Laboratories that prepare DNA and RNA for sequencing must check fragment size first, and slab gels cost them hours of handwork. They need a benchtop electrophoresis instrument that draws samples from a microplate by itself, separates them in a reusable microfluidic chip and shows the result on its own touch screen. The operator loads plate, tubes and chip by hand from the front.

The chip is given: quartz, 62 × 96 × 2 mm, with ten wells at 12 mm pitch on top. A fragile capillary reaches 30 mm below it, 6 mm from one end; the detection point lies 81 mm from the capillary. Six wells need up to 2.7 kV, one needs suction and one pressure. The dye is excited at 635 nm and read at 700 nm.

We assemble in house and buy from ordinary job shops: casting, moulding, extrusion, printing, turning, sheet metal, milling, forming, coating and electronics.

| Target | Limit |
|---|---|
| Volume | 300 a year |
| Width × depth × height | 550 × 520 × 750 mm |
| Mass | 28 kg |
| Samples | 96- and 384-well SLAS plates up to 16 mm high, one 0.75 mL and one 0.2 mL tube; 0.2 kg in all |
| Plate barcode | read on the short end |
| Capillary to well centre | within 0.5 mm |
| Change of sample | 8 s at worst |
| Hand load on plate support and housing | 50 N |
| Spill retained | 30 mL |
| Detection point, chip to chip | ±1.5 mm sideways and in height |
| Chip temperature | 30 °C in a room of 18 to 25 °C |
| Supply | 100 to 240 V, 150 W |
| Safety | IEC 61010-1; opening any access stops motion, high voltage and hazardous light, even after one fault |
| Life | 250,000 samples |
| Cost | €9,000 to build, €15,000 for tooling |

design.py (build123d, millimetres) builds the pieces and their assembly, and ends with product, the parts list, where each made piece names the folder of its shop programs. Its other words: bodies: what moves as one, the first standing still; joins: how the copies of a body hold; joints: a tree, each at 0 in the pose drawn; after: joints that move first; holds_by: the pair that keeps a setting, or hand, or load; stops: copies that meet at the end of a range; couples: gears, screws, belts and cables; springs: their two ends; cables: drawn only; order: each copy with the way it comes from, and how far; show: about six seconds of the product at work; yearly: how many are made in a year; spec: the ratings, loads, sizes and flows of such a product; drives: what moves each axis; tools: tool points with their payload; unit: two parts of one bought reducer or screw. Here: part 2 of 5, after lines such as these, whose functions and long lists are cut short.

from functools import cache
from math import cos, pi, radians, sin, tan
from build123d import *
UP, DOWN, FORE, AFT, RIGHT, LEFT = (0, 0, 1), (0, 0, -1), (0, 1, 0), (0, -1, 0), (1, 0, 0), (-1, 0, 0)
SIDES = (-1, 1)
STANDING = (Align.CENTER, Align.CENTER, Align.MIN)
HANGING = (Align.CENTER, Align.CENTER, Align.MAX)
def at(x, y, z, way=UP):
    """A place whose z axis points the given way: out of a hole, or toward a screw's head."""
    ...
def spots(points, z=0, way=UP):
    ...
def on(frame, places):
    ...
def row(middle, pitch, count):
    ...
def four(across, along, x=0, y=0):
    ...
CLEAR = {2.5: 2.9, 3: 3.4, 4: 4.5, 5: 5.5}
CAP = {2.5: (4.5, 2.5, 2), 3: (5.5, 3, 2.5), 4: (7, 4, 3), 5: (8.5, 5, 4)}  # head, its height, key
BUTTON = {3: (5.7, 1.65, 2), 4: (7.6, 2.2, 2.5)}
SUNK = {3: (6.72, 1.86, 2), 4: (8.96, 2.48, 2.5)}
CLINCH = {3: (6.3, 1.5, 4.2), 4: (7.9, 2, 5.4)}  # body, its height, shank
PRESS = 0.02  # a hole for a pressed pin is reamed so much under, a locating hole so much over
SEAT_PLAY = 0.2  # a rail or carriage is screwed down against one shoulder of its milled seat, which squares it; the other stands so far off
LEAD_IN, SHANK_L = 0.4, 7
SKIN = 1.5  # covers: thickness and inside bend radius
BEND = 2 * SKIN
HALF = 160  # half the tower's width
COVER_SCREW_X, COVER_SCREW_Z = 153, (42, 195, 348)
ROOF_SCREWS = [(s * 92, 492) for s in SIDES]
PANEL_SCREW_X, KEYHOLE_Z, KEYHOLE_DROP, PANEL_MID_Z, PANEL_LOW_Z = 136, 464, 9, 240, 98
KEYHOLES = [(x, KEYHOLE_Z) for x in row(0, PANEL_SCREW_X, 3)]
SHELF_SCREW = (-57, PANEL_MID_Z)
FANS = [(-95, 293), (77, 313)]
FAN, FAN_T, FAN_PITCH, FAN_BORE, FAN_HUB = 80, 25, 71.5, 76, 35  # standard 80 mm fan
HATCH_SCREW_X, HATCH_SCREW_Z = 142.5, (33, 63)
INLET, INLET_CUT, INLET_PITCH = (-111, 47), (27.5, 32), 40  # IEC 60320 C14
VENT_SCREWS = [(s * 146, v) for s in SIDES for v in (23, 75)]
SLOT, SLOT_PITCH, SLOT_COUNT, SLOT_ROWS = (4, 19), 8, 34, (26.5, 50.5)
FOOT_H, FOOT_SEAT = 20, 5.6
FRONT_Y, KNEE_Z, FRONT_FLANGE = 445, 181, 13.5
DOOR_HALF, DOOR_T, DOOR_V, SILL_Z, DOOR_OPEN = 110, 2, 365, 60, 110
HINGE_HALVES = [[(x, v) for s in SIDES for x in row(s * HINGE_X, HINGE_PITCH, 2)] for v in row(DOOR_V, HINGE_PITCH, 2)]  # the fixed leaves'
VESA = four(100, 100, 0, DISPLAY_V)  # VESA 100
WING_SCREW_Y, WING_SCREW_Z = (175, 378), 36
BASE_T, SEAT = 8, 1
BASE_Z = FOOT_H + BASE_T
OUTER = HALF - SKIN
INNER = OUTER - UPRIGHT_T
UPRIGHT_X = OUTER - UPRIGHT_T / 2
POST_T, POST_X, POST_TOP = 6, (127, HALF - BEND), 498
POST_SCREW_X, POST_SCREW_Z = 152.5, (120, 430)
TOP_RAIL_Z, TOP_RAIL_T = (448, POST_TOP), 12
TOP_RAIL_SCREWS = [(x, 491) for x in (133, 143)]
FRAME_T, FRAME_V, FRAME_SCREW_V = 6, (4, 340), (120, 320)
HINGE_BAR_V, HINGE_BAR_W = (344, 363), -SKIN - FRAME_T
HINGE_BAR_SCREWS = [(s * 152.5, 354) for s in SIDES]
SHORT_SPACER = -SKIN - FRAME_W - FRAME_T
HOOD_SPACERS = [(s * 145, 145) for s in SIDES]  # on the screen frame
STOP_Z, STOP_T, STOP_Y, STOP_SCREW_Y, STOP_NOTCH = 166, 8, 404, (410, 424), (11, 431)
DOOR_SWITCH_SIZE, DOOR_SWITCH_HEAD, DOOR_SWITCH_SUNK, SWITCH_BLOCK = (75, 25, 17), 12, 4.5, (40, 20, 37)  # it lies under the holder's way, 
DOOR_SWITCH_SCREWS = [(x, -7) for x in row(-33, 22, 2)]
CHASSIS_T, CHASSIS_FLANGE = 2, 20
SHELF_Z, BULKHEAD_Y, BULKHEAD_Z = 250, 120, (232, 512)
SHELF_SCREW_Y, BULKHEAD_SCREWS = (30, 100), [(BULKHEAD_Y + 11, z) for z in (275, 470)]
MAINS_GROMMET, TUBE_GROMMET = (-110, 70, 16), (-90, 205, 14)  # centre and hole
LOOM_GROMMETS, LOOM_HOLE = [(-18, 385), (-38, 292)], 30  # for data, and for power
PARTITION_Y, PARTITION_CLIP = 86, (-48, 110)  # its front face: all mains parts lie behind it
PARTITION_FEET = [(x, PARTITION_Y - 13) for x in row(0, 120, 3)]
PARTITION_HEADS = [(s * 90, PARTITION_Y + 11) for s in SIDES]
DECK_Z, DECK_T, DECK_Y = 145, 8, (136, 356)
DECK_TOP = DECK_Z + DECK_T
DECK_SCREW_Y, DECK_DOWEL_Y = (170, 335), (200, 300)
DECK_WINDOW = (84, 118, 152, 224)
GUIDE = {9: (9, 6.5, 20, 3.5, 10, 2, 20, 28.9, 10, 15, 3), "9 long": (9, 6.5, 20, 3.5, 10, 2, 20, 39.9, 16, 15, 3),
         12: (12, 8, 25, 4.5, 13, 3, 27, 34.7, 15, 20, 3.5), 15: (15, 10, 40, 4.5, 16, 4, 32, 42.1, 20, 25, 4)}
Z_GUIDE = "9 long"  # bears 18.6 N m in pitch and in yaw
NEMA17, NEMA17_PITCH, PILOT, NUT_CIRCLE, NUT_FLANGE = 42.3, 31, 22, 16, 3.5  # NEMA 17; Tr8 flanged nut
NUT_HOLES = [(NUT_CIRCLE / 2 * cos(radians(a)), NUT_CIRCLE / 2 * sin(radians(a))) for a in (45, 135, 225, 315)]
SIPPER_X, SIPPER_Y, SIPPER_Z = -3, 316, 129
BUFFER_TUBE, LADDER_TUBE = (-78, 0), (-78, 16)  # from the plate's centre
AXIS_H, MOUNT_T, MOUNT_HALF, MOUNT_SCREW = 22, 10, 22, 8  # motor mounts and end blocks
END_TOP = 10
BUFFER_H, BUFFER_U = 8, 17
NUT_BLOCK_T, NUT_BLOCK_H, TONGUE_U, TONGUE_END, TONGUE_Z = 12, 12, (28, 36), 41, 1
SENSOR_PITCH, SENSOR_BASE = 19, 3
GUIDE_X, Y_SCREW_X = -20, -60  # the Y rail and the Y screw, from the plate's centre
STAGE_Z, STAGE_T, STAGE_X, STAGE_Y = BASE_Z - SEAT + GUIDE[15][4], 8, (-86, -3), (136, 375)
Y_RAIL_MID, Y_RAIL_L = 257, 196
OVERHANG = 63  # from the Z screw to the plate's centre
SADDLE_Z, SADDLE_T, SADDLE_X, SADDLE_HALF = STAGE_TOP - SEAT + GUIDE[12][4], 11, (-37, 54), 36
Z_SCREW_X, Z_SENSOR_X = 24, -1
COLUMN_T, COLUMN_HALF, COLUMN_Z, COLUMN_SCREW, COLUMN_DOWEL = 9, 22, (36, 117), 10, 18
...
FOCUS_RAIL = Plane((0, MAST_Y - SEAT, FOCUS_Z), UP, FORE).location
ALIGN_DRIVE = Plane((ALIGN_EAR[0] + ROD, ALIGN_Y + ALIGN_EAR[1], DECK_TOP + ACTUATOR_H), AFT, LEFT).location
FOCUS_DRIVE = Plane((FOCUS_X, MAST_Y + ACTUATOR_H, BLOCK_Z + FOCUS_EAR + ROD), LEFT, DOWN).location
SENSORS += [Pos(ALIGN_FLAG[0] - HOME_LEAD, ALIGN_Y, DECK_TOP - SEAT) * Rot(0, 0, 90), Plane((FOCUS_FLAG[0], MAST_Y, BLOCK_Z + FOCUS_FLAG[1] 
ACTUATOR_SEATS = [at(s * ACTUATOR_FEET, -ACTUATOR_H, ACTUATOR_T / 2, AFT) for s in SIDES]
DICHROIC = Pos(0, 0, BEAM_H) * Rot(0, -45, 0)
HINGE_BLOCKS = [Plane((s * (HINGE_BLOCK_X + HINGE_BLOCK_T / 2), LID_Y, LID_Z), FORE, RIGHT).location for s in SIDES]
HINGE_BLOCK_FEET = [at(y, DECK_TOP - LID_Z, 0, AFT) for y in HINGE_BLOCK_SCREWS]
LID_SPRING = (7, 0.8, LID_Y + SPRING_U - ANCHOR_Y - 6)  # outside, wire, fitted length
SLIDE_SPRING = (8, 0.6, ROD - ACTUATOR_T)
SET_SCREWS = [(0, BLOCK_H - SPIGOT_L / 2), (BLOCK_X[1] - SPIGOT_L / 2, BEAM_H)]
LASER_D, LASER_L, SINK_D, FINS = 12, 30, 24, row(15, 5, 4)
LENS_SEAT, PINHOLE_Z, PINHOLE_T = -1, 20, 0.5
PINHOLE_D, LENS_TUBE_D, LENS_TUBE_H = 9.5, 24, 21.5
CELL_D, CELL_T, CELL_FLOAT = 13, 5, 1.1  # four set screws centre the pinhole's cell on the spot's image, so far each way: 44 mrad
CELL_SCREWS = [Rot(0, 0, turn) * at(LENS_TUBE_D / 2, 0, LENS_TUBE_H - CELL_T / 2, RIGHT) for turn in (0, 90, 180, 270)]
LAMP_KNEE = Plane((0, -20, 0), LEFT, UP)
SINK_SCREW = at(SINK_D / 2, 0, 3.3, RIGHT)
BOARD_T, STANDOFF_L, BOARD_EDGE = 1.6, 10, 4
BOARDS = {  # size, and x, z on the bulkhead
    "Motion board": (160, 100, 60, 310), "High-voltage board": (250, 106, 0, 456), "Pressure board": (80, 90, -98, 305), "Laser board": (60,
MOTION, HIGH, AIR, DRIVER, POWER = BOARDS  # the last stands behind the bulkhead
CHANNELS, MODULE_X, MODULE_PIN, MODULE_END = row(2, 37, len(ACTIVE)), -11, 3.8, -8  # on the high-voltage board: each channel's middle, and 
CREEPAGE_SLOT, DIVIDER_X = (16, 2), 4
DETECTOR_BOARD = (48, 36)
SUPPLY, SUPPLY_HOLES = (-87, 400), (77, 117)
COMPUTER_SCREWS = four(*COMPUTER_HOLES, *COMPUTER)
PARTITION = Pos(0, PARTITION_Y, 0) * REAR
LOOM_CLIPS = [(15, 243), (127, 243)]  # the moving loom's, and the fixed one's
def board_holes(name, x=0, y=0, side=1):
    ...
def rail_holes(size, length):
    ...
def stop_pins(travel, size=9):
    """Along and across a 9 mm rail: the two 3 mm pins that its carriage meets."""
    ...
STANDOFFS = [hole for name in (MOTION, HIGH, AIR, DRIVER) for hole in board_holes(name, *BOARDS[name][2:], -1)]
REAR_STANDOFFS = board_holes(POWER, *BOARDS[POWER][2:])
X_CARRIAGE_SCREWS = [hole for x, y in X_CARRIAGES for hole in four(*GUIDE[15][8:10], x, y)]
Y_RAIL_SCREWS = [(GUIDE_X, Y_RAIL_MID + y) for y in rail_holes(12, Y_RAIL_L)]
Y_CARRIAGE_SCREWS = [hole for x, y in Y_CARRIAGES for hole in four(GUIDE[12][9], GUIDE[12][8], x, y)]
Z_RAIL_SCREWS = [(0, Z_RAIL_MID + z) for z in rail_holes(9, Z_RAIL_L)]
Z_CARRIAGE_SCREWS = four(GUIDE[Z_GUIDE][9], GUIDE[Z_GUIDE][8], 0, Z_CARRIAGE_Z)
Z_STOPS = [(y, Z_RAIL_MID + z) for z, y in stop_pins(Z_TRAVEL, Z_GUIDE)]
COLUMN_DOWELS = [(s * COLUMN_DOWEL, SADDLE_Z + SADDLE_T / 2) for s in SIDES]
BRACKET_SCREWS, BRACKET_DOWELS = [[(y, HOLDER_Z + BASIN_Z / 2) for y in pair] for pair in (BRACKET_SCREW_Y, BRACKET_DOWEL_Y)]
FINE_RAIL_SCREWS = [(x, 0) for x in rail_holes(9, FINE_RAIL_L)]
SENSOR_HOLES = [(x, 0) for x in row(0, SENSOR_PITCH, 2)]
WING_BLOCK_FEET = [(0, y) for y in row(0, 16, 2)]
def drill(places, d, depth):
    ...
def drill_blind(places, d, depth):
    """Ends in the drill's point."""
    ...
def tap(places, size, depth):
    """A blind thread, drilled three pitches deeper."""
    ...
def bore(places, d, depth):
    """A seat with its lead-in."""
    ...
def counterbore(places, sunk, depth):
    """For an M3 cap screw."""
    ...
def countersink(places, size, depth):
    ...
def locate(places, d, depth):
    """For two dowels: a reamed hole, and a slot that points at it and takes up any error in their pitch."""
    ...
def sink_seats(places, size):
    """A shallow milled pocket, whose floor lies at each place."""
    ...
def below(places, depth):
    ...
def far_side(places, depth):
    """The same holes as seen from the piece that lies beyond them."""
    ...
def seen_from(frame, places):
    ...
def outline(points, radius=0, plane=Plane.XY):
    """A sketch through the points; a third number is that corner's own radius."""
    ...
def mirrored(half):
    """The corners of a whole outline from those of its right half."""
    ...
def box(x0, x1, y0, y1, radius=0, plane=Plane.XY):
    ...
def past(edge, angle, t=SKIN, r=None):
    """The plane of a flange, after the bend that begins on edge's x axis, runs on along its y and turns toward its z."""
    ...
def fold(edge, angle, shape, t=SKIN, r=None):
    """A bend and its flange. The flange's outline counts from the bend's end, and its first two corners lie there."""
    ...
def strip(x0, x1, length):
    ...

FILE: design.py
def make_rear_post():
    """Drawn in (x, z) about its mid-plane; countersunk on both faces, so that one piece serves both sides."""
    x0, x1 = POST_X
    notches = [(FANS[0][1] + FAN / 2 + 3 + KEYHOLE_DROP, FANS[0][1] - FAN / 2 - 3, 138), (INLET[1] + 8, INLET[1] - 8, 136)]  # for the fan and the inlet's nut
    top = POST_T / 2
    with BuildPart() as post:
        cuts = [corner for high, low, x in notches for corner in ((x0, high), (x, high, 3), (x, low, 3), (x0, low))]
        extrude(outline([(x0, BASE_Z), (x1, BASE_Z), (x1, POST_TOP), (x0, POST_TOP), *cuts]), top, both=True)
        drill(spots([(COVER_SCREW_X, z) for z in COVER_SCREW_Z], top), CLEAR[4], POST_T)
        drill(spots([(PANEL_SCREW_X, z) for z in (PANEL_LOW_Z, PANEL_MID_Z, KEYHOLE_Z)], top), 4, POST_T)
        drill(spots([(HATCH_SCREW_X, z) for z in HATCH_SCREW_Z], top), 3, POST_T)
        for z, way in ((top, UP), (-top, DOWN)):
            countersink(spots([(POST_SCREW_X, h) for h in POST_SCREW_Z] + TOP_RAIL_SCREWS, z, way), 3, POST_T)
    return post.part


def make_top_rail():
    """Drawn in (x, z), its rear face on z = 0; the posts lie in its rebates."""
    with BuildPart() as rail:
        extrude(box(-INNER, INNER, *TOP_RAIL_Z), -TOP_RAIL_T)
        for s in SIDES:
            extrude(box(s * (POST_X[0] - 1), s * INNER, *TOP_RAIL_Z), -POST_T, mode=Mode.SUBTRACT)
        drill(spots(ROOF_SCREWS + KEYHOLES[1:2]), 4, TOP_RAIL_T)
        drill(spots([(s * x, z) for s in SIDES for x, z in TOP_RAIL_SCREWS]), 3, TOP_RAIL_T)
        drill(spots(KEYHOLES[::2]), CLEAR[4], TOP_RAIL_T)
    return rail.part


def make_screen_frame():
    wide = SLOT_PITCH * SLOT_COUNT / 2 + 1
    with BuildPart() as frame:
        with BuildSketch():
            add(box(-OUTER, OUTER, *FRAME_V, 3))
            for window in ((-wide, wide, 14, 108), (-wide, wide, 240, 322), (-wide, -62, 132, 216), (62, wide, 132, 216), (-38, 38, 132, 216)):
                add(box(*window, 8), mode=Mode.SUBTRACT)
        extrude(amount=FRAME_T)
        drill(spots(VENT_SCREWS, FRAME_T), 4, FRAME_T)
        drill(spots(VESA + [(s * UPRIGHT_X, v) for s in SIDES for v in FRAME_SCREW_V], FRAME_T), CLEAR[4], FRAME_T)
        drill(spots(HOOD_SPACERS, FRAME_T), 3, FRAME_T)
    return frame.part


def make_hinge_bar():
    """Backs the screen housing where the door hangs."""
    with BuildPart() as bar:
        extrude(box(BEND - HALF, HALF - BEND, *HINGE_BAR_V, 1), FRAME_T)
        drill(spots(HINGE_HALVES[0], FRAME_T), 4, FRAME_T)
        countersink(spots(HINGE_BAR_SCREWS, FRAME_T), 3, FRAME_T)
    return bar.part


def make_shelf():
    """Its top lies on z = 0."""
    t = CHASSIS_T
    side, rear, span, back, front, deep = INNER - 2 * t, SKIN + 2 * t, POST_X[0] - 1, 12, BULKHEAD_Y - t - 1, CHASSIS_FLANGE - 2 * t
    half = [(span, rear), (span, back, 2), (side, back), (side, front)]
    cheek = fold(Plane((side, 0, 0), FORE, DOWN), 90, strip(back, front, deep), t)
    with BuildPart() as shelf:
        extrude(outline(mirrored(half)), -t)
        add([fold(Plane((0, rear, 0), RIGHT, DOWN), 90, strip(-span, span, deep), t), cheek, cheek.mirror(Plane.YZ)])
        drill(spots([MAINS_GROMMET[:2]]), MAINS_GROMMET[2], t)
        drill(spots(PARTITION_HEADS), CLINCH[3][2], t)
        holes = [at(s * INNER, y, PANEL_MID_Z - SHELF_Z, (s, 0, 0)) for s in SIDES for y in SHELF_SCREW_Y]
        drill(holes + [at(SHELF_SCREW[0], SKIN, PANEL_MID_Z - SHELF_Z, AFT)], CLINCH[4][2], t)
    return shelf.part


def make_bulkhead():
    """Drawn in (x, z), its front face on z = 0: boards in front, supply and computer behind."""
    t = CHASSIS_T
    side = INNER - 2 * t
    cheek = fold(Plane((side, 0, t), FORE, DOWN), 90, strip(*BULKHEAD_Z, CHASSIS_FLANGE - t), t)
    with BuildPart() as bulkhead:
        extrude(box(-side, side, *BULKHEAD_Z), t)
        add([cheek, cheek.mirror(Plane.YZ)])
        drill(spots(STANDOFFS + REAR_STANDOFFS + LOOM_CLIPS + COMPUTER_SCREWS + [HV_WALL_CLIP], t), CLINCH[3][2], t)
        drill(spots(four(*SUPPLY_HOLES, *SUPPLY), t), CLEAR[3], t)
        drill(spots(LOOM_GROMMETS, t), LOOM_HOLE, t)
        drill([at(s * INNER, z, BULKHEAD_Y - y, (s, 0, 0)) for s in SIDES for y, z in BULKHEAD_SCREWS], CLINCH[4][2], t)
    return bulkhead.part


def make_partition():
    """Drawn in (x, z), its front face on z = 0. It closes the mains room from base to shelf against the bay that the door opens."""
    t = CHASSIS_T
    side, neck, low, top, deep = INNER - 1, INNER - 5, BASE_Z + 2 * t, SHELF_Z - 3 * t, CHASSIS_FLANGE - 2 * t
    step = SHELF_Z - CHASSIS_FLANGE - 1  # under the shelf's cheeks
    half = [(side, low), (side, step), (neck, step, 1), (neck, top)]
    with BuildPart() as partition:
        extrude(outline(mirrored(half)), t)
        add(fold(Plane((0, low, 0), LEFT, UP), 90, strip(-side, side, deep), t))
        add(fold(Plane((0, top, t), LEFT, DOWN), 90, strip(-neck, neck, deep), t))
        drill(spots([TUBE_GROMMET[:2]], t), TUBE_GROMMET[2], t)
        drill(spots([PARTITION_CLIP], t), CLINCH[3][2], t)
        drill(seen_from(PARTITION, spots(PARTITION_FEET, BASE_Z + t)), CLEAR[4], t)
        drill(seen_from(PARTITION, spots(PARTITION_HEADS, SHELF_Z - t)), CLEAR[3], t)
    return partition.part


def make_wing_block():
    with BuildPart() as block:
        extrude(box(-6, 6, -13, 13), 14)
        drill(spots(WING_BLOCK_FEET, 14), 3, 14)
        drill([at(6, 0, WING_SCREW_Z - BASE_Z, RIGHT)], 3, 12)
    return block.part


def make_door_stop():
    """The front loom passes through its notch."""
    long, deep, notch, step = INNER - DOOR_HALF + 14, FRONT_Y - DOOR_T - STOP_Y, STOP_NOTCH[0], STOP_NOTCH[1] - STOP_Y
    with BuildPart() as stop:
        extrude(outline([(0, 0), (long, 0, 3), (long, deep, 3), (notch, deep, 3), (notch, step, 3), (0, step)]), STOP_T)
        tap([at(0, y - STOP_Y, STOP_T / 2, LEFT) for y in STOP_SCREW_Y], 3, 8)
    return stop.part


def make_switch_block():
    """Lifts the door switch over the X nut's way."""
    (long, wide, high), (x, y) = SWITCH_BLOCK, [sum(pair) / 2 for pair in zip(*DOOR_SWITCH_SCREWS)]
    with BuildPart() as block:
        extrude(box(x - long / 2, x + long / 2, y + 1.5 - wide / 2, y + 1.5 + wide / 2), -high)
        drill(spots(DOOR_SWITCH_SCREWS), CLEAR[4], high)
    return block.part


def make_reader_bracket():
    """Its foot lies on z = 0 and its web on x = 0."""
    t = CHASSIS_T
    with BuildPart() as bracket:
        extrude(outline([(-22, -20, 3), (-t, -20), (-t, 20), (-22, 20, 3)]), t)
        high = READER_Z - BASE_Z + 10 - 2 * t
        add(fold(Plane((-t, 0, 0), AFT, UP), 90, [(-20, 0), (20, 0), (20, high, 3), (-20, high, 3)], t))
        drill(spots([(x - READER_X, y - SIPPER_Y) for x, y in READER_FOOT], t), CLEAR[3], t)
        drill([at(t, y, READER_Z - BASE_Z, RIGHT) for y in row(0, READER_PITCH, 2)], CLEAR[3], t)
    return bracket.part


# ---------------------------------------------------------------- the plate robot
def make_motor_mount():
    t = MOUNT_T
    with BuildPart() as mount:
        extrude(box(-MOUNT_HALF, MOUNT_HALF, -AXIS_H, MOUNT_HALF, 2), t)
        bore([at(0, 0, 0, DOWN)], PILOT + 0.1, t)
        counterbore(spots(four(NEMA17_PITCH, NEMA17_PITCH), t), 3.5, t)
        drill(spots([(s * BUFFER_U, 0) for s in SIDES], t), 4, t)
        tap(MOUNT_FEET, 3, 9)
        tap(on(MOUNT_SENSOR, spots(SENSOR_HOLES)), 3, 6.5)
    return mount.part


def make_end_block():
    t = MOUNT_T
    with BuildPart() as block:
        extrude(box(-MOUNT_HALF, MOUNT_HALF, -AXIS_H, END_TOP, 2), t)
        bore([at(0, 0, t)], 13 - PRESS / 2, 5)  # bearing 686
        drill([at(0, 0, t)], 11, t)
        drill(spots([(s * BUFFER_U, 0) for s in SIDES], t), 4, t)
        tap(MOUNT_FEET, 3, 9)
    return block.part


def make_nut_block():
    h, t = NUT_BLOCK_H, NUT_BLOCK_T
    with BuildPart() as block:
        extrude(outline([(-MOUNT_HALF, -h, 2), (13, -h, 2), (13, TONGUE_Z, 6.5), (TONGUE_END, TONGUE_Z), (TONGUE_END, h), (-MOUNT_HALF, h, 2)]), t / 2, both=True)
        drill([at(0, 0, t / 2)], 10.4, t)
        drill(spots(NUT_HOLES, t / 2), CLEAR[3], t)
        drill(TONGUE_SCREWS, CLEAR[3], h - TONGUE_Z)
    return block.part


def make_home_flag():
    """Lies on the X nut block; its blade reaches toward the sensor on the motor mount."""
    neck, wing, low, high = NUT_BLOCK_T / 2, NUT_HOME - 3, 11.5, 18
    with BuildPart() as flag:
        extrude(outline([(1.5 * SKIN, -neck), (TONGUE_END, -neck, 2), (TONGUE_END, neck, 2), (1.5 * SKIN, neck)]), SKIN)
        add(fold(Plane((1.5 * SKIN, 0, 0), FORE, UP), 90, [(-neck, 0), (neck, 0), (neck, low, 1), (wing, low), (wing, high, 1), (-neck, high, 1)]))
        drill(spots([(u, 0) for u in TONGUE_U], SKIN), CLEAR[3], SKIN)
    return flag.part


def make_y_home_flag():
    """The other hand, for the Y nut block: the holder's rim rises close in front of it."""
    with BuildPart() as flag:
        add(make_home_flag())
        mirror(about=Plane.XZ, mode=Mode.REPLACE)
    return flag.part


def make_stage_plate():
    """Rides on the X carriages and carries the Y axis."""
    t, seat = STAGE_T, (GUIDE[12][0] + 0.1) / 2
    with BuildPart() as plate:
        tab_x, tab_y, lobe_x, lobe_y = STAGE_X[0] + LINK_L + 2, X_CHAIN_Y - CHAIN[0] / 2, CHAIN_TRAY_SCREWS[1][0] + 6, CHAIN_TRAY_Y[1]
        extrude(outline([(STAGE_X[0], tab_y), (tab_x, tab_y), (tab_x, STAGE_Y[0], 6.5), (lobe_x, STAGE_Y[0]), (lobe_x, lobe_y), (STAGE_X[1], lobe_y, 6.5),
                         (STAGE_X[1], STAGE_Y[1]), (STAGE_X[0], STAGE_Y[1])], 3), t)
        extrude(box(GUIDE_X - seat, GUIDE_X + seat, Y_RAIL_MID - Y_RAIL_L / 2 - 4.5, Y_RAIL_MID + Y_RAIL_L / 2 + 4.5, 4.5, Plane.XY.offset(t)), -SEAT, mode=Mode.SUBTRACT)
        extrude(box(Y_SCREW_X - 14, Y_SCREW_X + 20, 198, 316, 8), t, mode=Mode.SUBTRACT)
        counterbore(spots(X_CARRIAGE_SCREWS, t), 3.5, t)
        drill(spots(Y_RAIL_SCREWS + CHAIN_TRAY_SCREWS + [STAGE_CLIP], t) + seen_from(X_STAGE, on(X_LINKS[1], spots(LINK_HOLES, -CHAIN_BLOCK_H))), 3, t)
        drill(seen_from(X_STAGE, below(on(X_NUT_BLOCK, TONGUE_SCREWS), NUT_BLOCK_H - TONGUE_Z)), 3, t)
        drill(far_side(seen_from(X_STAGE, on(Y_DRIVE, MOUNT_FEET) + on(Y_END, MOUNT_FEET)), 0), CLEAR[3], t)
    return plate.part


def make_saddle():
    """Rides on the Y carriages and carries the Z axis."""
    t = SADDLE_T
    with BuildPart() as saddle:
        extrude(box(*SADDLE_X, -SADDLE_HALF, SADDLE_HALF, 3), t)
        bore([at(Z_SCREW_X, 0, 0, DOWN)], PILOT + 0.1, t)
        counterbore(spots(Y_CARRIAGE_SCREWS + four(NEMA17_PITCH, NEMA17_PITCH, Z_SCREW_X), t), 4, t)
        drill(spots([(Y_SCREW_X + u, 0) for u in TONGUE_U] + [(Z_SENSOR_X, y) for y in row(0, SENSOR_PITCH, 2)] + [SADDLE_CLIP], t), 3, t)
        tap([at(SADDLE_X[1], s * COLUMN_SCREW, t / 2, RIGHT) for s in SIDES], 3, 8.5)
        drill_blind([at(SADDLE_X[1], s * COLUMN_DOWEL, t / 2, RIGHT) for s in SIDES], 3 - PRESS, 8)
        drill(seen_from(SADDLE, on(CHAIN_ARM, spots([(x, 0) for x in CHAIN_ARM_X]))), 3, t)
        tap([MOTOR_CLIP], 3, 7)
    return saddle.part


def make_z_column():
    """The saddle's two dowels clock it, and its seat squares the rail."""
    t, shoulder = COLUMN_T, GUIDE[Z_GUIDE][0] / 2
    half, (low, top), (edge, step) = COLUMN_HALF, COLUMN_Z, COLUMN_STEP
    with BuildPart() as column:
        extrude(outline([(-half, low), (half, low), (half, step), (edge, step, 6.5), (edge, top), (-half, top)], 2), t)
        extrude(box(-shoulder - SEAT_PLAY, shoulder, *COLUMN_Z, 0, Plane.XY.offset(t)), -SEAT, mode=Mode.SUBTRACT)
        drill(spots(Z_RAIL_SCREWS, t), 3, t)
        counterbore(spots([(s * COLUMN_SCREW, SADDLE_Z + SADDLE_T / 2) for s in SIDES], t), 3.5, t)
        drill(spots(Z_STOPS, t), 3 - PRESS, t)
        locate(spots(COLUMN_DOWELS, t), 3, t)
    return column.part


def make_z_bracket():
    """Its seat squares it on the carriage, and it takes the holder's two dowels by hand."""
    t, low, top, end = BRACKET_T, Z_CARRIAGE_Z - 13, HOLDER_TOP + 1, BRACKET_DOWEL_Y[1] + 6
    shoulder = GUIDE[Z_GUIDE][6] / 2
    with BuildPart() as bracket:
        extrude(outline([(-14, low, 2), (14, low, 3), (BRACKET_SCREW_Y[0], HOLDER_Z - 1, 7), (end, HOLDER_Z - 1, 2), (end, top, 2), (-14, top, 2)]), t)
        extrude(box(-shoulder - SEAT_PLAY, shoulder, low, top), SEAT, mode=Mode.SUBTRACT)
        counterbore(spots(Z_CARRIAGE_SCREWS, t), 2.5, t)
        drill(spots(BRACKET_SCREWS, t), CLEAR[3], t)
        locate(spots(BRACKET_DOWELS, t), 3, t)
    return bracket.part


def make_chain_block():
    """Lifts the X chain's moving link to the height of its upper run."""
    with BuildPart() as block:
        extrude(box(-LINK_L / 2, LINK_L / 2, -CHAIN[0] / 2, LINK_HOLES[1][1] + 4), -CHAIN_BLOCK_H)
        drill(spots(LINK_HOLES), CLEAR[3], CHAIN_BLOCK_H)
    return block.part


def make_chain_arm():
    """Reaches out from the saddle to the Y chain's moving link."""
    with BuildPart() as arm:
        extrude(box(CHAIN_ARM_X[0] - 5, Y_CHAIN_X, -LINK_L / 2, LINK_L / 2), CHAIN_ARM_H)
        drill(spots([(x, 0) for x in CHAIN_ARM_X], CHAIN_ARM_H), CLEAR[3], CHAIN_ARM_H)
        tap(seen_from(CHAIN_ARM, on(Y_LINKS[1], spots(LINK_HOLES))), 3, 7)
    return arm.part


def make_chain_tray():
    """Rides on the stage plate: the leads run along its arm, and the Y chain rolls on its strip."""
    t, (x0, x1), (rear, arm, end) = CHASSIS_T, CHAIN_TRAY_X, CHAIN_TRAY_Y
    inner, ear, ledge, lip = Y_CHAIN_X - CHAIN[0] / 2 - 1, Y_CHAIN_X - LINK_HOLES[1][1] - 7, Y_CHAIN_Y + 9, 8
    with BuildPart() as tray:
        extrude(outline([(x0, rear), (x1 - t, rear), (x1, rear + t), (x1, end), (inner, end, 3), (inner, ledge, 3), (ear, ledge, 3), (ear, arm, 3), (x0, arm, 2)]), t)
        add(fold(Plane((0, rear, 0), LEFT, UP), 90, strip(t - x1, -x0, lip), t))
        add(fold(Plane((x1, 0, 0), AFT, UP), 90, strip(-end, -rear - t, lip), t))
        drill(spots(CHAIN_TRAY_SCREWS, t), CLEAR[3], t)
        drill(seen_from(X_STAGE * Pos(0, 0, STAGE_T), on(Y_LINKS[0], spots(LINK_HOLES))), CLINCH[3][2], t)
    return tray.part

def make_plate_holder():
    """A basin with a closed rim round plate and tubes: what they spill runs into the drip tray. Threadlocker seals the four screws in its floor."""
    t, x, y, tab = HOLDER_T, BASIN_X, BASIN_Y, -OVERHANG - 14
    bay, (y0, y1) = BUFFER_TUBE[0] - TUBE_BLOCK[0] / 2 - BAY_MOAT, row(TUBE_BLOCK_Y, TUBE_BLOCK[1] + 2 * BAY_MOAT, 2)
    left, rear, front = -x - RIM, -y - RIM, y + RIM
    with BuildPart() as holder:
        extrude(outline([(left, rear, 3.5), (Z_SENSOR_X - 6, rear, 6.5), (Z_SENSOR_X - 6, tab, 4), (Z_SCREW_X + 14, tab, 4), (Z_SCREW_X + 14, rear, 6.5), (BRACKET_X, rear, 2),
                         (BRACKET_X, front, 3.5), (left, front, 3.5), (left, y1 + RIM, 6.5), (bay - RIM, y1 + RIM, 5.5), (bay - RIM, y0 - RIM, 5.5), (left, y0 - RIM, 6.5)]), t)
        with BuildSketch(Plane.XY.offset(t)):
            add(outline([(-x, -y), (x, -y), (x, y), (-x, y), (-x, y1, 1), (bay, y1, 4), (bay, y0, 4), (-x, y0, 1)], 2))
            with Locations(*PADS):
                RectangleRounded(PAD, PAD, 2, mode=Mode.SUBTRACT)
        extrude(amount=-BASIN_DEEP, mode=Mode.SUBTRACT)
        with BuildSketch(Plane.XY.offset(BASIN_Z)):
            RectangleRounded(*TRAY, 8)
        extrude(amount=-TRAY_DEEP, mode=Mode.SUBTRACT)
        drill(spots([(Z_SCREW_X, -OVERHANG)], t), 10.4, t)
        drill(spots([(Z_SCREW_X + u, v - OVERHANG) for u, v in NUT_HOLES], t), CLEAR[3], t)
        drill(spots([(Z_SENSOR_X, -OVERHANG)], t), 3 - PRESS, t)
        drill_blind(spots(LOCATORS, BASIN_Z), 3 - PRESS, POST_SHANK + 0.5)
        drill(spots([BUFFER_TUBE], BASIN_Z), *TUBE_POCKET)
        drill(spots([(BUFFER_TUBE[0], v) for v in TUBE_SCREW_Y], BASIN_Z) + LEAVES, 3, BASIN_Z)
        tap([at(BRACKET_X, v - OVERHANG, z - HOLDER_Z, RIGHT) for v, z in BRACKET_SCREWS], 3, 7.5)
        drill_blind([at(BRACKET_X, v - OVERHANG, z - HOLDER_Z, RIGHT) for v, z in BRACKET_DOWELS], 3 - PRESS, 10)
    return holder.part


def tray_shape():
    with BuildPart() as shape:
        with BuildSketch():
            RectangleRounded(TRAY[0] - 0.5, TRAY[1] - 0.5, 8)
        extrude(amount=TRAY_DEEP - 0.5, taper=10)
        fillet(shape.edges().group_by(Axis.Z)[-1], 2.5)
    return shape.part


def make_drip_tray():
    """Formed over a raised tool, and drawn as it lies on it: its floor on top."""
    with BuildPart() as tray:
        add(tray_shape())
        offset(amount=-TRAY_T, openings=tray.faces().sort_by(Axis.Z)[0])
    return tray.part


def tube_block_body():
    h = TUBE_BLOCK[2]
    with BuildPart() as block:
        with BuildSketch():
            with Locations((0, TUBE_BLOCK_Y)):
                RectangleRounded(*TUBE_BLOCK[:2], 3)
        extrude(amount=h - TUBE_GRIP)
        with BuildSketch():
            with Locations((0, TUBE_BLOCK_Y)):
                RectangleRounded(*TUBE_RIB, 1)
        extrude(amount=h)
    return block.part


def make_tube_block():
    h = TUBE_BLOCK[2]
    with BuildPart() as block:
        add(tube_block_body())
        drill(spots([(0, BUFFER_TUBE[1])], h), 8.2, h)  # 0.75 mL tube
        drill(spots([(0, LADDER_TUBE[1])], h), 6.2, h)  # 0.2 mL PCR tube
        counterbore(spots([(0, y) for y in TUBE_SCREW_Y], h - TUBE_GRIP), TUBE_SUNK, h)
    return block.part


def turned(profile):
    """A solid of revolution about z through (radius, z)."""
    with BuildPart() as piece:
        revolve(outline(profile, plane=Plane.XZ), Axis.Z)
    return piece.part


def make_locator_post():
    """Knurled and pressed in below z = 0."""
    r = POST_D / 2
    return turned([(0, -POST_SHANK), (1.2, -POST_SHANK), (1.5, 0.5 - POST_SHANK), (1.5, 0), (r, 0), (r, BASIN_DEEP + 3), (1, BASIN_DEEP + 8), (0, BASIN_DEEP + 8)])


def make_plate_spring():
    """Its foot is screwed to the basin's floor on z = 0, its back to the rim. Its arm leans across the moat and presses the plate's flange against the posts."""
    t, r, half, (low, high) = LEAF_T, 4 * LEAF_T, LEAF_FOOT[1] / 2, LEAF_ARM
    run, knee, shoulder = (MOAT - t - (2 * r + t) * (1 - cos(radians(LEAF_LEAN)))) / sin(radians(LEAF_LEAN)), high + 0.5, half + 1.5
    heel = Plane((r + t - LEAF_FOOT[0], 0, 0), FORE, UP)
    root = Plane(past(heel, 90, t, r).location * Pos(shoulder, 0, 0) * Rot(0, 0, -90))
    wrist = Plane(past(root, LEAF_LEAN, t, r).location * Pos(0, run, 0))
    finger = Plane(past(wrist, -LEAF_LEAN, t, r).location * Pos(-knee, 0, 0) * Rot(0, 0, 90))
    with BuildPart() as leaf:
        extrude(outline([(heel.origin.X, -half), (half, -half, 1), (half, half, 1), (heel.origin.X, half)]), t)
        add(fold(heel, 90, [(-half, 0), (half, 0), (half, low), (shoulder, low), (shoulder, high), (-half, high, 1)], t, r))
        add(fold(root, LEAF_LEAN, strip(-high, -low, run), t, r))
        add(fold(wrist, -LEAF_LEAN, [(-high, 0), (-low, 0), (-low, LEAF_PAD, 1), (-knee, LEAF_PAD), (-knee, 1), (-high, 1)], t, r))
        add(fold(finger, -30, [(1, 0), (LEAF_PAD, 0), (LEAF_PAD, 4.5, 1), (1, 4.5, 1)], t, r))
        drill([at(0, 0, t)], CLEAR[3], t)
    return leaf.part


# ---------------------------------------------------------------- the chip interface
def slot_to_front(end):
    """The sipper's way out."""
    back, mouth = [(SIPPER_SLOT / 2 + (y - SIPPER_Y) * tan(radians(SLOT_FLARE)), y) for y in (SIPPER_Y - 6, end)]
    return Pos(SIPPER_X, 0) * outline(mirrored([(*back, 3.5), mouth]))


def pair(place, pitch, z=0):
    return on(place, spots([(x, 0) for x in row(0, pitch, 2)], z))


def vessel_screws(z=0):
    return pair(TRAP, TRAP_SIZE[0] + VESSEL_EARS, z) + pair(RESERVOIR, RESERVOIR_SIZE[0] + VESSEL_EARS, z)


def make_deck():
    """Its top lies on z = 0. The shoulders of two seats, milled in one holding, keep the align rails parallel."""
    t, top = DECK_T, Pos(0, 0, DECK_TOP)
    with BuildPart() as deck:
        with BuildSketch():
            add(box(-INNER, INNER, *DECK_Y))
            add(slot_to_front(DECK_Y[1]), mode=Mode.SUBTRACT)
            add(box(*DECK_WINDOW, 10), mode=Mode.SUBTRACT)
        extrude(amount=-t)
        sink_seats(seen_from(top, [rail * FINE_SEAT_AT for rail in ALIGN_RAILS]), FINE_SEAT)
        sink_seats(seen_from(top, SENSORS[3:4]), (33, 8))
        bought = pair(LID_SWITCH, SWITCH_PITCH) + pair(RFID, RFID_PITCH, -SHORT_SPACER) + vessel_screws() + pair(HV_SOCKET * Rot(0, 0, 90), HV_SOCKET_PITCH) + on(SENSORS[3], spots(SENSOR_HOLES))
        bought += [block * hole for block in MANIFOLDS for hole in spots(MANIFOLD_SCREWS)] + [rail * hole for rail in ALIGN_RAILS for hole in spots(FINE_RAIL_SCREWS)]
        drill(spots([DECK_EARTH]), 4, t)
        drill(spots(NEST_SCREWS + LATCH_SCREWS + [HV_DECK_CLIP]) + seen_from(top, bought), 3, t)
        feet = on(ALIGN_DRIVE, ACTUATOR_SEATS) + [b * p for b in HINGE_BLOCKS for p in HINGE_BLOCK_FEET]
        countersink(below(seen_from(top, feet), -t), 3, t)
        drill(seen_from(top, on(ALIGN_RAILS[0], spots(stop_pins(2 * OPTICS_TRAVEL), SEAT))), 3 - PRESS, t)
        drill(spots([(SPRING_X, ANCHOR_Y), *LID_RESTS]), 4 - PRESS, t)
        drill(spots([(0, SPOT_Y)]), DUMP_D - PRESS, t)
        drill(spots([(0, SPOT_Y)]), DUMP_FLANGE[0] + 0.5, DUMP_FLANGE[1])
        tap([at(s * INNER, y, -t / 2, (s, 0, 0)) for s in SIDES for y in DECK_SCREW_Y], 4, 11)
        drill_blind([at(s * INNER, y, -t / 2, (s, 0, 0)) for s in SIDES for y in DECK_DOWEL_Y], 4 - PRESS, 10)
    return deck.part


def chip_pocket(more, z):
    return box(-CHIP_HALF - more, CHIP_HALF + more, CHIP_Y[0] - more, CHIP_Y[1] + more, 3.5, Plane.XY.offset(z))


def nest_body():
    t, floor, high = NEST_T, QUARTZ_Z - HEATER_T - FOIL_T - DECK_TOP, NEST_T + CHIP_RAIL_H
    with BuildPart() as nest:
        with BuildSketch():
            add(outline(mirrored([(NEST_HALF, NEST_Y[0], 3), (NEST_HALF, FINGER_Y[0]), (SILL_HALF, FINGER_Y[0], 3.5), (SILL_HALF, NEST_Y[1], 3)])))
            add(slot_to_front(NEST_Y[1]), mode=Mode.SUBTRACT)
        extrude(amount=t)
        for s in SIDES:
            extrude(box(s * CHIP_RAIL_X, s * NEST_HALF, *CHIP_RAIL_Y), high)
        extrude(chip_pocket(CHIP_PLAY, floor), t, mode=Mode.SUBTRACT)
        extrude(chip_pocket(-HEATER_RIM, floor - 1), t, mode=Mode.SUBTRACT)  # the heater lies on a rim, over air
        extrude(box(-NEST_HALF, 0, 238, 246, 0, Plane.XY.offset(floor)), t, mode=Mode.SUBTRACT)  # for the heater's leads
        extrude(box(-NEST_HALF, NEST_HALF, *FINGER_Y, 0, Plane.XY.offset(floor)), high, mode=Mode.SUBTRACT)  # fingers take the chip by its edges here
        drill(spots([(0, SPOT_Y)], t), 8, t)
        counterbore(spots(NEST_SCREWS, t), 3.5, t)
    return nest.part


def make_nest():
    """The chip is carried in by its front edges. Its rear end runs between two rails, which keep the sipper in the slot, and it drops down the tapers into its pocket."""
    top = CHIP_RAIL_X + CHIP_RAIL_H * tan(radians(CHIP_SLOPE))
    way = [(-CHIP_RAIL_X, NEST_T), (CHIP_RAIL_X, NEST_T), (top, NEST_T + CHIP_RAIL_H), (-top, NEST_T + CHIP_RAIL_H)]
    with BuildPart() as nest:
        add(nest_body())
        extrude(chip_pocket(CHIP_PLAY, NEST_T - CHIP_LEAD), CHIP_LEAD, taper=-CHIP_SLOPE, mode=Mode.SUBTRACT)
        extrude(outline(way, plane=Plane.XZ.offset(-CHIP_RAIL_Y[1])), CHIP_RAIL_Y[1] - CHIP_RAIL_Y[0], mode=Mode.SUBTRACT)
    return nest.part


def heater(t):
    with BuildPart() as plate:
        with BuildSketch():
            add(box(0.5 - CHIP_HALF, CHIP_HALF - 0.5, CHIP_Y[0] + 0.5, CHIP_Y[1] - 0.5, 4))
            add(slot_to_front(CHIP_Y[1]), mode=Mode.SUBTRACT)
        extrude(amount=t)
        drill(spots([(0, SPOT_Y)], t), 8, t)
    return plate.part


def make_heater_plate():
    return heater(HEATER_T)


def make_beam_dump():
    """A black cup, knurled and pressed in under the spot as far as its flange; the cone of its floor swallows the beam."""
    r, rim, under = DUMP_D / 2, DUMP_FLANGE[0] / 2, -DUMP_FLANGE[1]
    return turned([(0, -7.5), (r - 0.3, -7.5), (r, -7), (r, under), (rim, under), (rim, 0), (4, 0), (4, -3.5), (0, -3.5 - 4 / tan(radians(59)))])


def make_hinge_block():
    t = HINGE_BLOCK_T
    with BuildPart() as block:
        extrude(outline([(-17, DECK_TOP - LID_Z), (9, DECK_TOP - LID_Z), (9, 8, 4), (-17, 8, 4)]), t / 2, both=True)
        drill([at(0, 0, t / 2)], 8 - PRESS / 2, t)
        drill(spots([LID_STOP], t / 2), 4 - PRESS, t)
        tap(HINGE_BLOCK_FEET, 3, 9)
    return block.part


def round_electrodes(r, plane=Plane.XY):
    xs, us = zip(*ELECTRODES)
    return box(min(xs) - r, max(xs) + r, min(us) - r, max(us) + r, r, plane)


def make_lid():
    """Its crossbar carries the feet out beyond the fingers' lanes, to the rests, the latch and the switch."""
    under, top, bar = TOP_PLATE_T, TOP_PLATE_T + LID_T, LATCH_R - LUG
    rest = DECK_TOP + LID_REST_H - LID_Z + round(LATCH_R * sin(radians(OVERTRAVEL)), 1)
    x0, x1 = NEST_HALF - LUG_T, NEST_HALF
    half = [(x0, LID_U[0], 6.5), (x0, -LUG), (x1, -LUG), (x1, bar, 6.5), (LID_HALF, bar), (LID_HALF, LID_U[1])]
    with BuildPart() as lid:
        with BuildSketch(Plane.XY.offset(under)):
            add(outline(mirrored(half)))
            add(round_electrodes(TURRET_R + TURRET_GAP), mode=Mode.SUBTRACT)
        extrude(amount=LID_T)
        for s in SIDES:
            extrude(box(s * x0, s * x1, -LUG, LUG, 0, Plane.XY.offset(-LUG)), under + LUG)
            extrude(box(s * (LID_HALF - LUG_T), s * LID_HALF, bar, LID_U[1], 0, Plane.XY.offset(rest)), under - rest)
        drill([at(s * x1, 0, 0, (s, 0, 0)) for s in SIDES], 5 - PRESS, LUG_T)
        drill([at(LID_HALF, LATCH_R, (BOLT_HOLE - BOLT_D) / 2, RIGHT)], BOLT_HOLE, LUG_T)  # the rings lift its floor against the bolt
        drill([at(-LID_HALF, LATCH_R, MAGNET_W, LEFT)], 6.1, LUG_T)  # the switch's magnet
        drill_blind([at(-x1, SPRING_U, SPRING_W, LEFT)], 4 - PRESS, 8)
        drill(spots(TOP_PLATE_SCREWS + [LID_CLIP], top), 3, LID_T)
        drill(spots([LID_EARTH], top), 4, LID_T)
    return lid.part


def make_top_plate():
    """Insulates the electrodes and seals the wells. The air reaches each sealed well along its electrode's wire."""
    t, top = TOP_PLATE_T, TOP_PLATE_T + TURRET_H
    with BuildPart() as plate:
        extrude(box(-TOP_PLATE_HALF, TOP_PLATE_HALF, *TOP_PLATE_U, 3), t)
        extrude(round_electrodes(TURRET_R), top)
        with BuildSketch():
            with Locations(*SEALED):
                Circle(RING_GROOVE[1] / 2)
                Circle(RING_GROOVE[0] / 2, mode=Mode.SUBTRACT)
        extrude(amount=RING_SEAT, mode=Mode.SUBTRACT)
        drill(spots(ELECTRODES, top), TURRET_BORE, top - COLLAR_W)
        drill(spots(ELECTRODES, top), ELECTRODE_D - 0.1, top)
        counterbore(spots(TOP_PLATE_SCREWS, 0, DOWN), TOP_PLATE_SUNK, t)
        tap(PORTS, 5, PORT_DEEP)
        drill_blind(PORTS, 1.5, TOP_PLATE_HALF + SEALED[0][0] - 0.3)
    return plate.part


def make_hinge_pin():
    """Runs in the bush; its knurled end is pressed into the lid as far as the shoulder."""
    shoulder = NEST_HALF - HINGE_BLOCK_X - HINGE_BLOCK_T - 0.3
    end = shoulder - SHANK_L
    return turned([(0, end), (2.2, end), (2.5, end + 0.5), (2.5, shoulder), (3, shoulder), (3, 0), (4.5, 0), (4.5, 1.7), (4.2, 2), (0, 2)])


def spring_post(reach):
    """Knurled and pressed in below z = 0; the spring's hook lies in the groove at reach."""
    return turned([(0, -SHANK_L), (1.7, -SHANK_L), (2, 0.5 - SHANK_L), (2, 0), (3, 0), (3, reach - 1), (2, reach - 1), (2, reach + 1), (3, reach + 1), (3, reach + 2.7), (2.7, reach + 3), (0, reach + 3)])


def make_lid_post():
    return spring_post(-SPRING_X - NEST_HALF)


def make_anchor_post():
    return spring_post(LID_Z + SPRING_W - DECK_TOP)


def coil(outer, wire, length):
    with BuildPart() as spring:
        Cylinder(outer / 2, length, align=STANDING)
        Cylinder(outer / 2 - wire, length, align=STANDING, mode=Mode.SUBTRACT)
    return spring.part


def make_lid_spring():
    return coil(*LID_SPRING)


def make_slide_spring():
    return coil(*SLIDE_SPRING)


def make_manifold():
    """The gallery runs from the pump to the transducer. One valve joins it to the well; the other bleeds it to the air, and so sets its pressure."""
    wide, long, h = MANIFOLD_SIZE
    with BuildPart() as block:
        with BuildSketch():
            RectangleRounded(wide, long, 2)
        extrude(amount=h)
        tap(MANIFOLD_PORTS, 5, PORT_DEEP)
        drill(MANIFOLD_PORTS[:2], 3.2, long / 2)
        drill_blind(MANIFOLD_PORTS[2:], 2.5, wide / 2 - OUTLET_X + 1)
        drill(spots([(x, y) for x in (GALLERY_X, OUTLET_X) for y in VALVE_Y], h), 1.5, h - 5)
        tap(spots([(x, y) for x in row(0, VALVE_PITCH, 2) for y in VALVE_Y], h), 3, 7)
        counterbore(spots(MANIFOLD_SCREWS, h), h - MANIFOLD_GRIP, h)
    return block.part


# ---------------------------------------------------------------- the optics
def make_actuator_mount():
    t = ACTUATOR_T
    with BuildPart() as mount:
        extrude(box(-22, 22, -ACTUATOR_H, ACTUATOR_H, 1), t)
        bore([at(0, 0, 0, DOWN)], PILOT + 0.1, t)
        drill(spots(four(NEMA11_PITCH, NEMA11_PITCH), t), CLEAR[2.5], t)
        tap(ACTUATOR_SEATS, 3, 9)
    return mount.part


def make_align_slide():
    """Stands on two rails, which take the optics' overhang as push and pull."""
    t, left, (x, y) = SLIDE_T, ALIGN_FLAG[0] - FLAG_RIM, ALIGN_EAR
    with BuildPart() as slide:
        extrude(outline([(left, -ALIGN_DEEP), (ALIGN_HALF, -ALIGN_DEEP), (x, ALIGN_DEEP - 12), (x, y + 7), (x - EAR_T, y + 7), (x - EAR_T, ALIGN_DEEP, 3.5), (left, ALIGN_DEEP)], 1), t)
        counterbore(spots([hole for v in row(0, ALIGN_GAUGE, 2) for hole in four(*GUIDE[9][8:10], 0, v)], t), 4.5, t)
        drill(spots([ALIGN_FLAG], t), 3 - PRESS, t)
        tap([at(u, ALIGN_DEEP, t / 2, FORE) for u, _ in MAST_SCREWS], 3, 7)
        drill([at(x, y, DECK_TOP + ACTUATOR_H - ALIGN_Z, RIGHT)], EAR_HOLE, EAR_T)
    return slide.part


def make_mast():
    """Its rebate sits on the align slide."""
    t, top = SLIDE_T, FOCUS_DRIVE.position.Z + 3
    with BuildPart() as mast:
        extrude(outline([(-ALIGN_HALF, ALIGN_Z, 2), (ALIGN_HALF, ALIGN_Z, 2), (ALIGN_HALF, top, 4), (FOCUS_X - 24, top, 3), (FOCUS_X - 24, top - 16, 6), (FOCUS_X, top - 52, 6), (-ALIGN_HALF, top - 66, 10)]), -t)
        extrude(box(-ALIGN_HALF, ALIGN_HALF, ALIGN_Z, ALIGN_Z + SLIDE_T), -MAST_REBATE, mode=Mode.SUBTRACT)
        sink_seats(seen_from(MAST, [FOCUS_RAIL * FINE_SEAT_AT]), FINE_SEAT)
        drill(seen_from(MAST, on(FOCUS_RAIL, spots(FINE_RAIL_SCREWS)) + on(SENSORS[4], spots(SENSOR_HOLES))), 3, t)
        drill(seen_from(MAST, on(FOCUS_RAIL, spots(stop_pins(2 * OPTICS_TRAVEL), SEAT))), 3 - PRESS, t)
        counterbore(spots(MAST_SCREWS, -t, DOWN), 4, t)
        drill(far_side(seen_from(MAST, on(FOCUS_DRIVE, ACTUATOR_SEATS)), 0), CLEAR[3], t)
    return mast.part


def make_focus_plate():
    """The seat in its boss squares it on the carriage, and it takes the optics block's two dowels."""
    shoulder, boss = GUIDE[9][6] / 2, 2 * SEAT
    t, half, lobe, foot, tip, under = SLIDE_T, -BLOCK_X[0], FOCUS_FLAG[0] - FLAG_RIM, FOCUS_FLAG[1] - FLAG_RIM, FOCUS_X - 7, FOCUS_EAR - EAR_T
    with BuildPart() as plate:
        extrude(outline([(-half, 0), (half, 0), (half, BLOCK_H), (-half, BLOCK_H), (-half, FOCUS_EAR, 6.5), (tip, FOCUS_EAR), (tip, under), (lobe, under, 3.5), (lobe, foot), (-half, foot, 6.5)], 2), -t)
        extrude(box(-13, 13, 0, BLOCK_H), boss)
        extrude(box(-shoulder - SEAT_PLAY, shoulder, 0, BLOCK_H, 0, Plane.XY.offset(boss)), -SEAT, mode=Mode.SUBTRACT)
        counterbore(spots(four(GUIDE[9][9], GUIDE[9][8], 0, BLOCK_H / 2), -t, DOWN), 5.5, t + boss)
        locate(spots([(0, z) for z in BLOCK_DOWEL_Z], boss), 4, t + boss)
        drill(spots(BLOCK_SCREWS), 4, t)
        drill(spots([FOCUS_FLAG]), 3 - PRESS, t)
        drill([at(FOCUS_X, FOCUS_EAR, -t / 2, FORE)], EAR_HOLE, EAR_T)
    return plate.part


def make_optics_block():
    """The laser enters from +x, the dichroic turns it down; the fluorescence comes up through it."""
    top, side = at(0, 0, BLOCK_H), at(BLOCK_X[1], 0, BEAM_H, RIGHT)
    with BuildPart() as block:
        extrude(box(*BLOCK_X, 0, BLOCK_H, 1, Plane.XZ), BLOCK_HALF, both=True)
        extrude(DICHROIC * Pos(0, BLOCK_HALF, 0) * box(-13.5, 13.5, -11, 0, 4.5, Plane.XZ), BLOCK_HALF + 9, mode=Mode.SUBTRACT)
        drill([top], BEAM_D, BLOCK_H)
        drill([side], BEAM_D - 4, BLOCK_X[1] - 6)
        bore([top, side], SPIGOT + PRESS, SPIGOT_L)
        drill([top, side], GLASS_D + 0.1, SPIGOT_L + GLASS_T + 0.2)
        drill([at(0, 0, 0, DOWN)], RMS, 5)
        drill([at(0, 0, 0, DOWN)], 19.6, 6.5)
        drill([at(x, BLOCK_HALF, z, FORE) for x, z in BLOCK_SCREWS], CLEAR[4], 2 * BLOCK_HALF)
        drill([at(x, BLOCK_HALF, z, FORE) for x, z in SET_SCREWS], 3, BLOCK_HALF - SPIGOT / 2 + 0.5)
        drill_blind([at(0, -BLOCK_HALF, z, AFT) for z in BLOCK_DOWEL_Z], 4 - PRESS, BLOCK_DOWEL_IN + 0.5)
        tap(spots(DETECTOR_POSTS, BLOCK_H), 3, 6.5)
        tap([at(BLOCK_X[0], y, LAMP_SCREW_Z, LEFT) for y in LAMP_SCREW_Y], 3, 5.5)
    return block.part


def make_optics_cover():
    with BuildPart() as cover:
        extrude(box(*BLOCK_X, 0, BLOCK_H, 1), -CHASSIS_T)
        drill(spots(BLOCK_SCREWS), CLEAR[4], CHASSIS_T)
    return cover.part


def make_laser_sink():
    r, fin, root, hole = (SPIGOT - 0.02) / 2, SINK_D / 2, 9, LASER_D / 2 + 0.05
    grooves = [corner for z in FINS for corner in ((fin, z - 1), (root, z - 1), (root, z + 1), (fin, z + 1))]
    with BuildPart() as sink:
        add(turned([(4, 0.2 - SPIGOT_L), (r - 0.4, 0.2 - SPIGOT_L), (r, 0.6 - SPIGOT_L), (r, 0), (fin, 0), *grooves, (fin, 27), (hole, 27), (hole, -2), (4, -2)]))
        drill([SINK_SCREW], 3, fin - 4)
    return sink.part


def make_lens_tube():
    r, lens, out, room, floor = (SPIGOT - 0.02) / 2, GLASS_D / 2 + 0.05, LENS_TUBE_D / 2, CELL_D / 2 + CELL_FLOAT, LENS_TUBE_H - CELL_T
    with BuildPart() as tube:
        add(turned([(lens, 0.2 - SPIGOT_L), (r - 0.4, 0.2 - SPIGOT_L), (r, 0.6 - SPIGOT_L), (r, 0), (out, 0), (out, LENS_TUBE_H), (room, LENS_TUBE_H), (room, floor),
                    (BEAM_D / 2, floor), (BEAM_D / 2, LENS_SEAT), (lens, LENS_SEAT)]))
        drill(CELL_SCREWS, 3, out - BEAM_D / 2)
    return tube.part


def make_pinhole_cell():
    """Slides on the floor of the lens tube's recess, on which the light seal holds it."""
    seat, floor = PINHOLE_D / 2 + 0.05, PINHOLE_Z - LENS_TUBE_H + CELL_T
    return turned([(3, 0), (CELL_D / 2, 0), (CELL_D / 2, CELL_T), (seat, CELL_T), (seat, floor), (3, floor)])


def make_lamp_bracket():
    """Aims the alignment LED at the chip from the side."""
    with BuildPart() as bracket:
        extrude(outline([(-10, LAMP_KNEE.origin.Y), (10, LAMP_KNEE.origin.Y), (10, LAMP_SCREW_Z + 5, 2), (-10, LAMP_SCREW_Z + 5, 2)]), SKIN)
        add(fold(LAMP_KNEE, 45, [(-10, 0), (10, 0), (10, 14, 2), (-10, 14, 2)]))
        drill(spots([(y, LAMP_SCREW_Z) for y in LAMP_SCREW_Y], SKIN), CLEAR[3], SKIN)
        drill([past(LAMP_KNEE, 45).location * Pos(0, 9, SKIN)], 3.1, SKIN)
    return bracket.part


# ---------------------------------------------------------------- the boards
def board(name):
    with BuildPart() as bare:
        with BuildSketch():
            RectangleRounded(*BOARDS[name][:2], 2)
        extrude(amount=BOARD_T)
        drill(spots(board_holes(name), BOARD_T), 3.2, BOARD_T)
    return bare.part


def make_motion_board():
    return board("Motion board")


def make_high_voltage_board():
    with BuildPart() as bare:
        add(board(HIGH))
        with BuildSketch():  # between each module's output and its return
            with Locations(*[(x + MODULE_X, MODULE_END) for x in CHANNELS]):
                SlotOverall(*CREEPAGE_SLOT, rotation=90)
        extrude(amount=BOARD_T, mode=Mode.SUBTRACT)
    return bare.part


def make_distribution_board():
    return board(POWER)


def make_pressure_board():
    return board("Pressure board")


def make_laser_board():
    return board("Laser board")


def make_detector_board():
    """The photodiode stands at the origin."""
    with BuildPart() as bare:
        with BuildSketch():
            with Locations((sum(BLOCK_X) / 2, 0)):
                RectangleRounded(*DETECTOR_BOARD, 2)
        extrude(amount=BOARD_T)
        drill(spots([(x, -y) for x, y in DETECTOR_POSTS], BOARD_T), 3.2, BOARD_T)
    return bare.part


# ---------------------------------------------------------------- bought: fasteners
def key_socket(top, across, depth):
    with BuildSketch(Plane.XY.offset(top)) as socket:
        RegularPolygon(across / 2, 6, major_radius=False)
    extrude(socket.sketch, -depth, mode=Mode.SUBTRACT)


def shank(size, length):
    return [(0, -length), (0.38 * size, -length), (size / 2, 0.12 * size - length)]


@cache
def make_cap_screw(size, length):  # ISO 4762
    head, high, key = CAP[size]
    with BuildPart() as screw:
        add(turned([*shank(size, length), (size / 2, 0), (head / 2, 0), (head / 2, 0.9 * high), (head / 2 - 0.1 * high, high), (0, high)]))
        key_socket(high, key, 0.55 * high)
    return screw.part


@cache
def make_button_screw(size, length):  # ISO 7380
    head, high, key = BUTTON[size]
    with BuildPart() as screw:
        with BuildSketch(Plane.XZ):
            with BuildLine():
                Polyline((0.6 * key, high), (0, high), *shank(size, length), (size / 2, 0), (head / 2, 0), (head / 2, 0.15 * high))
                RadiusArc((0.6 * key, high), (head / 2, 0.15 * high), 0.55 * head)
            make_face()
        revolve(axis=Axis.Z)
        key_socket(high, key, 0.6 * high)
    return screw.part


@cache
def make_countersunk_screw(size, length):  # ISO 10642
    head, high, key = SUNK[size]
    with BuildPart() as screw:
        add(turned([*shank(size, length), (size / 2, -high), (head / 2, 0), (0, 0)]))
        key_socket(0, key, 0.7 * high)
    return screw.part


@cache
def make_set_screw():  # ISO 4026 M3 x 6
    with BuildPart() as screw:
        add(turned([*shank(3, 6), (1.5, 0), (0, 0)]))
        key_socket(0, 1.5, 2.3)
    return screw.part


@cache
def make_dowel(d):  # ISO 8734, hardened, 16 long
    r = d / 2
    return turned([(0, 0), (0.8 * r, 0), (r, 0.2 * r), (r, 16 - 0.2 * r), (0.8 * r, 16), (0, 16)])


@cache
def make_clinch_nut(size):
    body, high, collar = CLINCH[size]
    return turned([(size / 2, -0.9), (collar / 2, -0.9), (collar / 2, 0), (body / 2, 0), (body / 2, high), (size / 2, high)])


@cache
def ring(outer, inner, high):
    with BuildPart() as piece:
        Cylinder(outer / 2, high, align=STANDING)
        if inner:
            Cylinder(inner / 2, high, align=STANDING, mode=Mode.SUBTRACT)
    return piece.part


def hexagon(across, high):
    with BuildSketch() as section:
        RegularPolygon(across / 2, 6, major_radius=False)
    extrude(section.sketch, high)


@cache
def make_lock_nut():  # ISO 10511 M3
    with BuildPart() as nut:
        hexagon(5.5, 2.8)
        Cylinder(2.7, 4, align=STANDING)
        drill([at(0, 0, 4)], 3, 4)
    return nut.part


@cache
def make_chain_link():
    """The end link of a cable chain, with the ear that it is screwed down by."""
    with BuildPart() as link:
        Box(LINK_L, *CHAIN, align=STANDING)
        extrude(box(-LINK_L / 2, LINK_L / 2, 0, LINK_HOLES[1][1] + 4, 2), LINK_EAR)
        with Locations((0, 0, CHAIN[1] / 2)):
            Box(LINK_L, *CHAIN_ROOM, mode=Mode.SUBTRACT)
        drill(spots(LINK_HOLES, LINK_EAR), CLEAR[3], LINK_EAR)
    return link.part


@cache
def make_spacer(length):
    with BuildPart() as spacer:
        hexagon(5.5, length)
        Cylinder(1.5, 6, align=HANGING)
        drill([at(0, 0, length)], 3, 6)
    return spacer.part

@cache
def make_cable_clip(d):
    """The screw stands at the origin; the loom runs along y, on its -x side."""
    r = d / 2 + CLIP_T
    with BuildPart() as clip:
        with BuildSketch(Plane.XZ):
            add(box(-CLIP_REACH, 5, 0, 2 * CLIP_T))
            with Locations((-CLIP_REACH, r)):
                Circle(r)
                Circle(d / 2, mode=Mode.SUBTRACT)
        extrude(amount=5, both=True)
        drill([at(0, 0, 2 * CLIP_T)], CLEAR[3], 2 * CLIP_T)
    return clip.part


def grommet(hole, clear, flange):
    t, r = CHASSIS_T, clear / 2
    return turned([(r, 2, 0.4), (flange / 2, 2, 0.8), (flange / 2, 0), (hole / 2, 0), (hole / 2, -t), (flange / 2, -t), (flange / 2, -t - 2, 0.8), (r, -t - 2, 0.4)])


@cache
def make_foot():
    with BuildPart() as foot:
        add(turned([(2.65, 0), (12.5, 0), (10.5, -FOOT_H, 2), (5.5, -FOOT_H), (5.5, -FOOT_SEAT), (2.65, -FOOT_SEAT)]))
        add(make_foot_washer(), mode=Mode.SUBTRACT)
    return foot.part


def make_foot_washer():
    return turned([(2.65, -FOOT_SEAT), (6.3, -FOOT_SEAT), (6.3, 1 - FOOT_SEAT), (2.65, 1 - FOOT_SEAT)])


# ---------------------------------------------------------------- bought: guides and drives
def rail_section(size, play):
    wide, h = GUIDE[size][:2]
    w = wide / 2 + play
    half = [(w, -play), (w, 0.45 * h), (w - 0.09 * wide, 0.58 * h), (w - 0.09 * wide, 0.68 * h), (w, 0.8 * h), (w, h + play)]
    return outline(half + [(-y, z) for y, z in half[::-1]], plane=Plane.YZ)


@cache
def make_rail(size, length):
    high, sunk = GUIDE[size][1], GUIDE[size][3]
    holes = spots([(x, 0) for x in rail_holes(size, length)], high)
    with BuildPart() as rail:
        extrude(rail_section(size, 0), length / 2, both=True)
        drill(holes, 3.5, high)
        drill(holes, 6, sunk)
    return rail.part


def carriage_holes(size):
    return spots(four(*GUIDE[size][8:10]), GUIDE[size][4])


@cache
def make_carriage(size):
    high, gap, wide, long, _, _, deep = GUIDE[size][4:]
    with BuildPart() as carriage:
        with Locations((0, 0, gap)):
            Box(0.65 * long, wide, high - gap, align=STANDING)
            Box(long, wide - 0.6, high - gap - 0.4, align=STANDING)
        extrude(rail_section(size, 0.02), long / 2, both=True, mode=Mode.SUBTRACT)
        drill(carriage_holes(size), 3, deep)
    return carriage.part


def stepper(side, length, pitch, size):
    """Its face lies on z = 0, its socket looks along y."""
    with BuildPart() as motor:
        Box(side, side, length, align=HANGING)
        chamfer(motor.edges().filter_by(Axis.Z), 0.06 * side)
        with BuildSketch(Plane.XY.offset(-8)):
            Rectangle(2 * side, 2 * side)
            Circle(0.6 * side, mode=Mode.SUBTRACT)
        extrude(amount=17 - length, mode=Mode.SUBTRACT)
        Cylinder(PILOT / 2, 2, align=STANDING)
        drill(spots(four(pitch, pitch)), size, 4.5)
        with Locations((0, side / 2, 5 - length)):
            Box(14, 6, 5, mode=Mode.SUBTRACT)
    return motor.part


@cache
def make_motor(length):  # NEMA 17
    with BuildPart() as motor:
        add(stepper(NEMA17, length, NEMA17_PITCH, 3))
        drill([at(0, 0, 2)], 8.1, length - 2)
    return motor.part
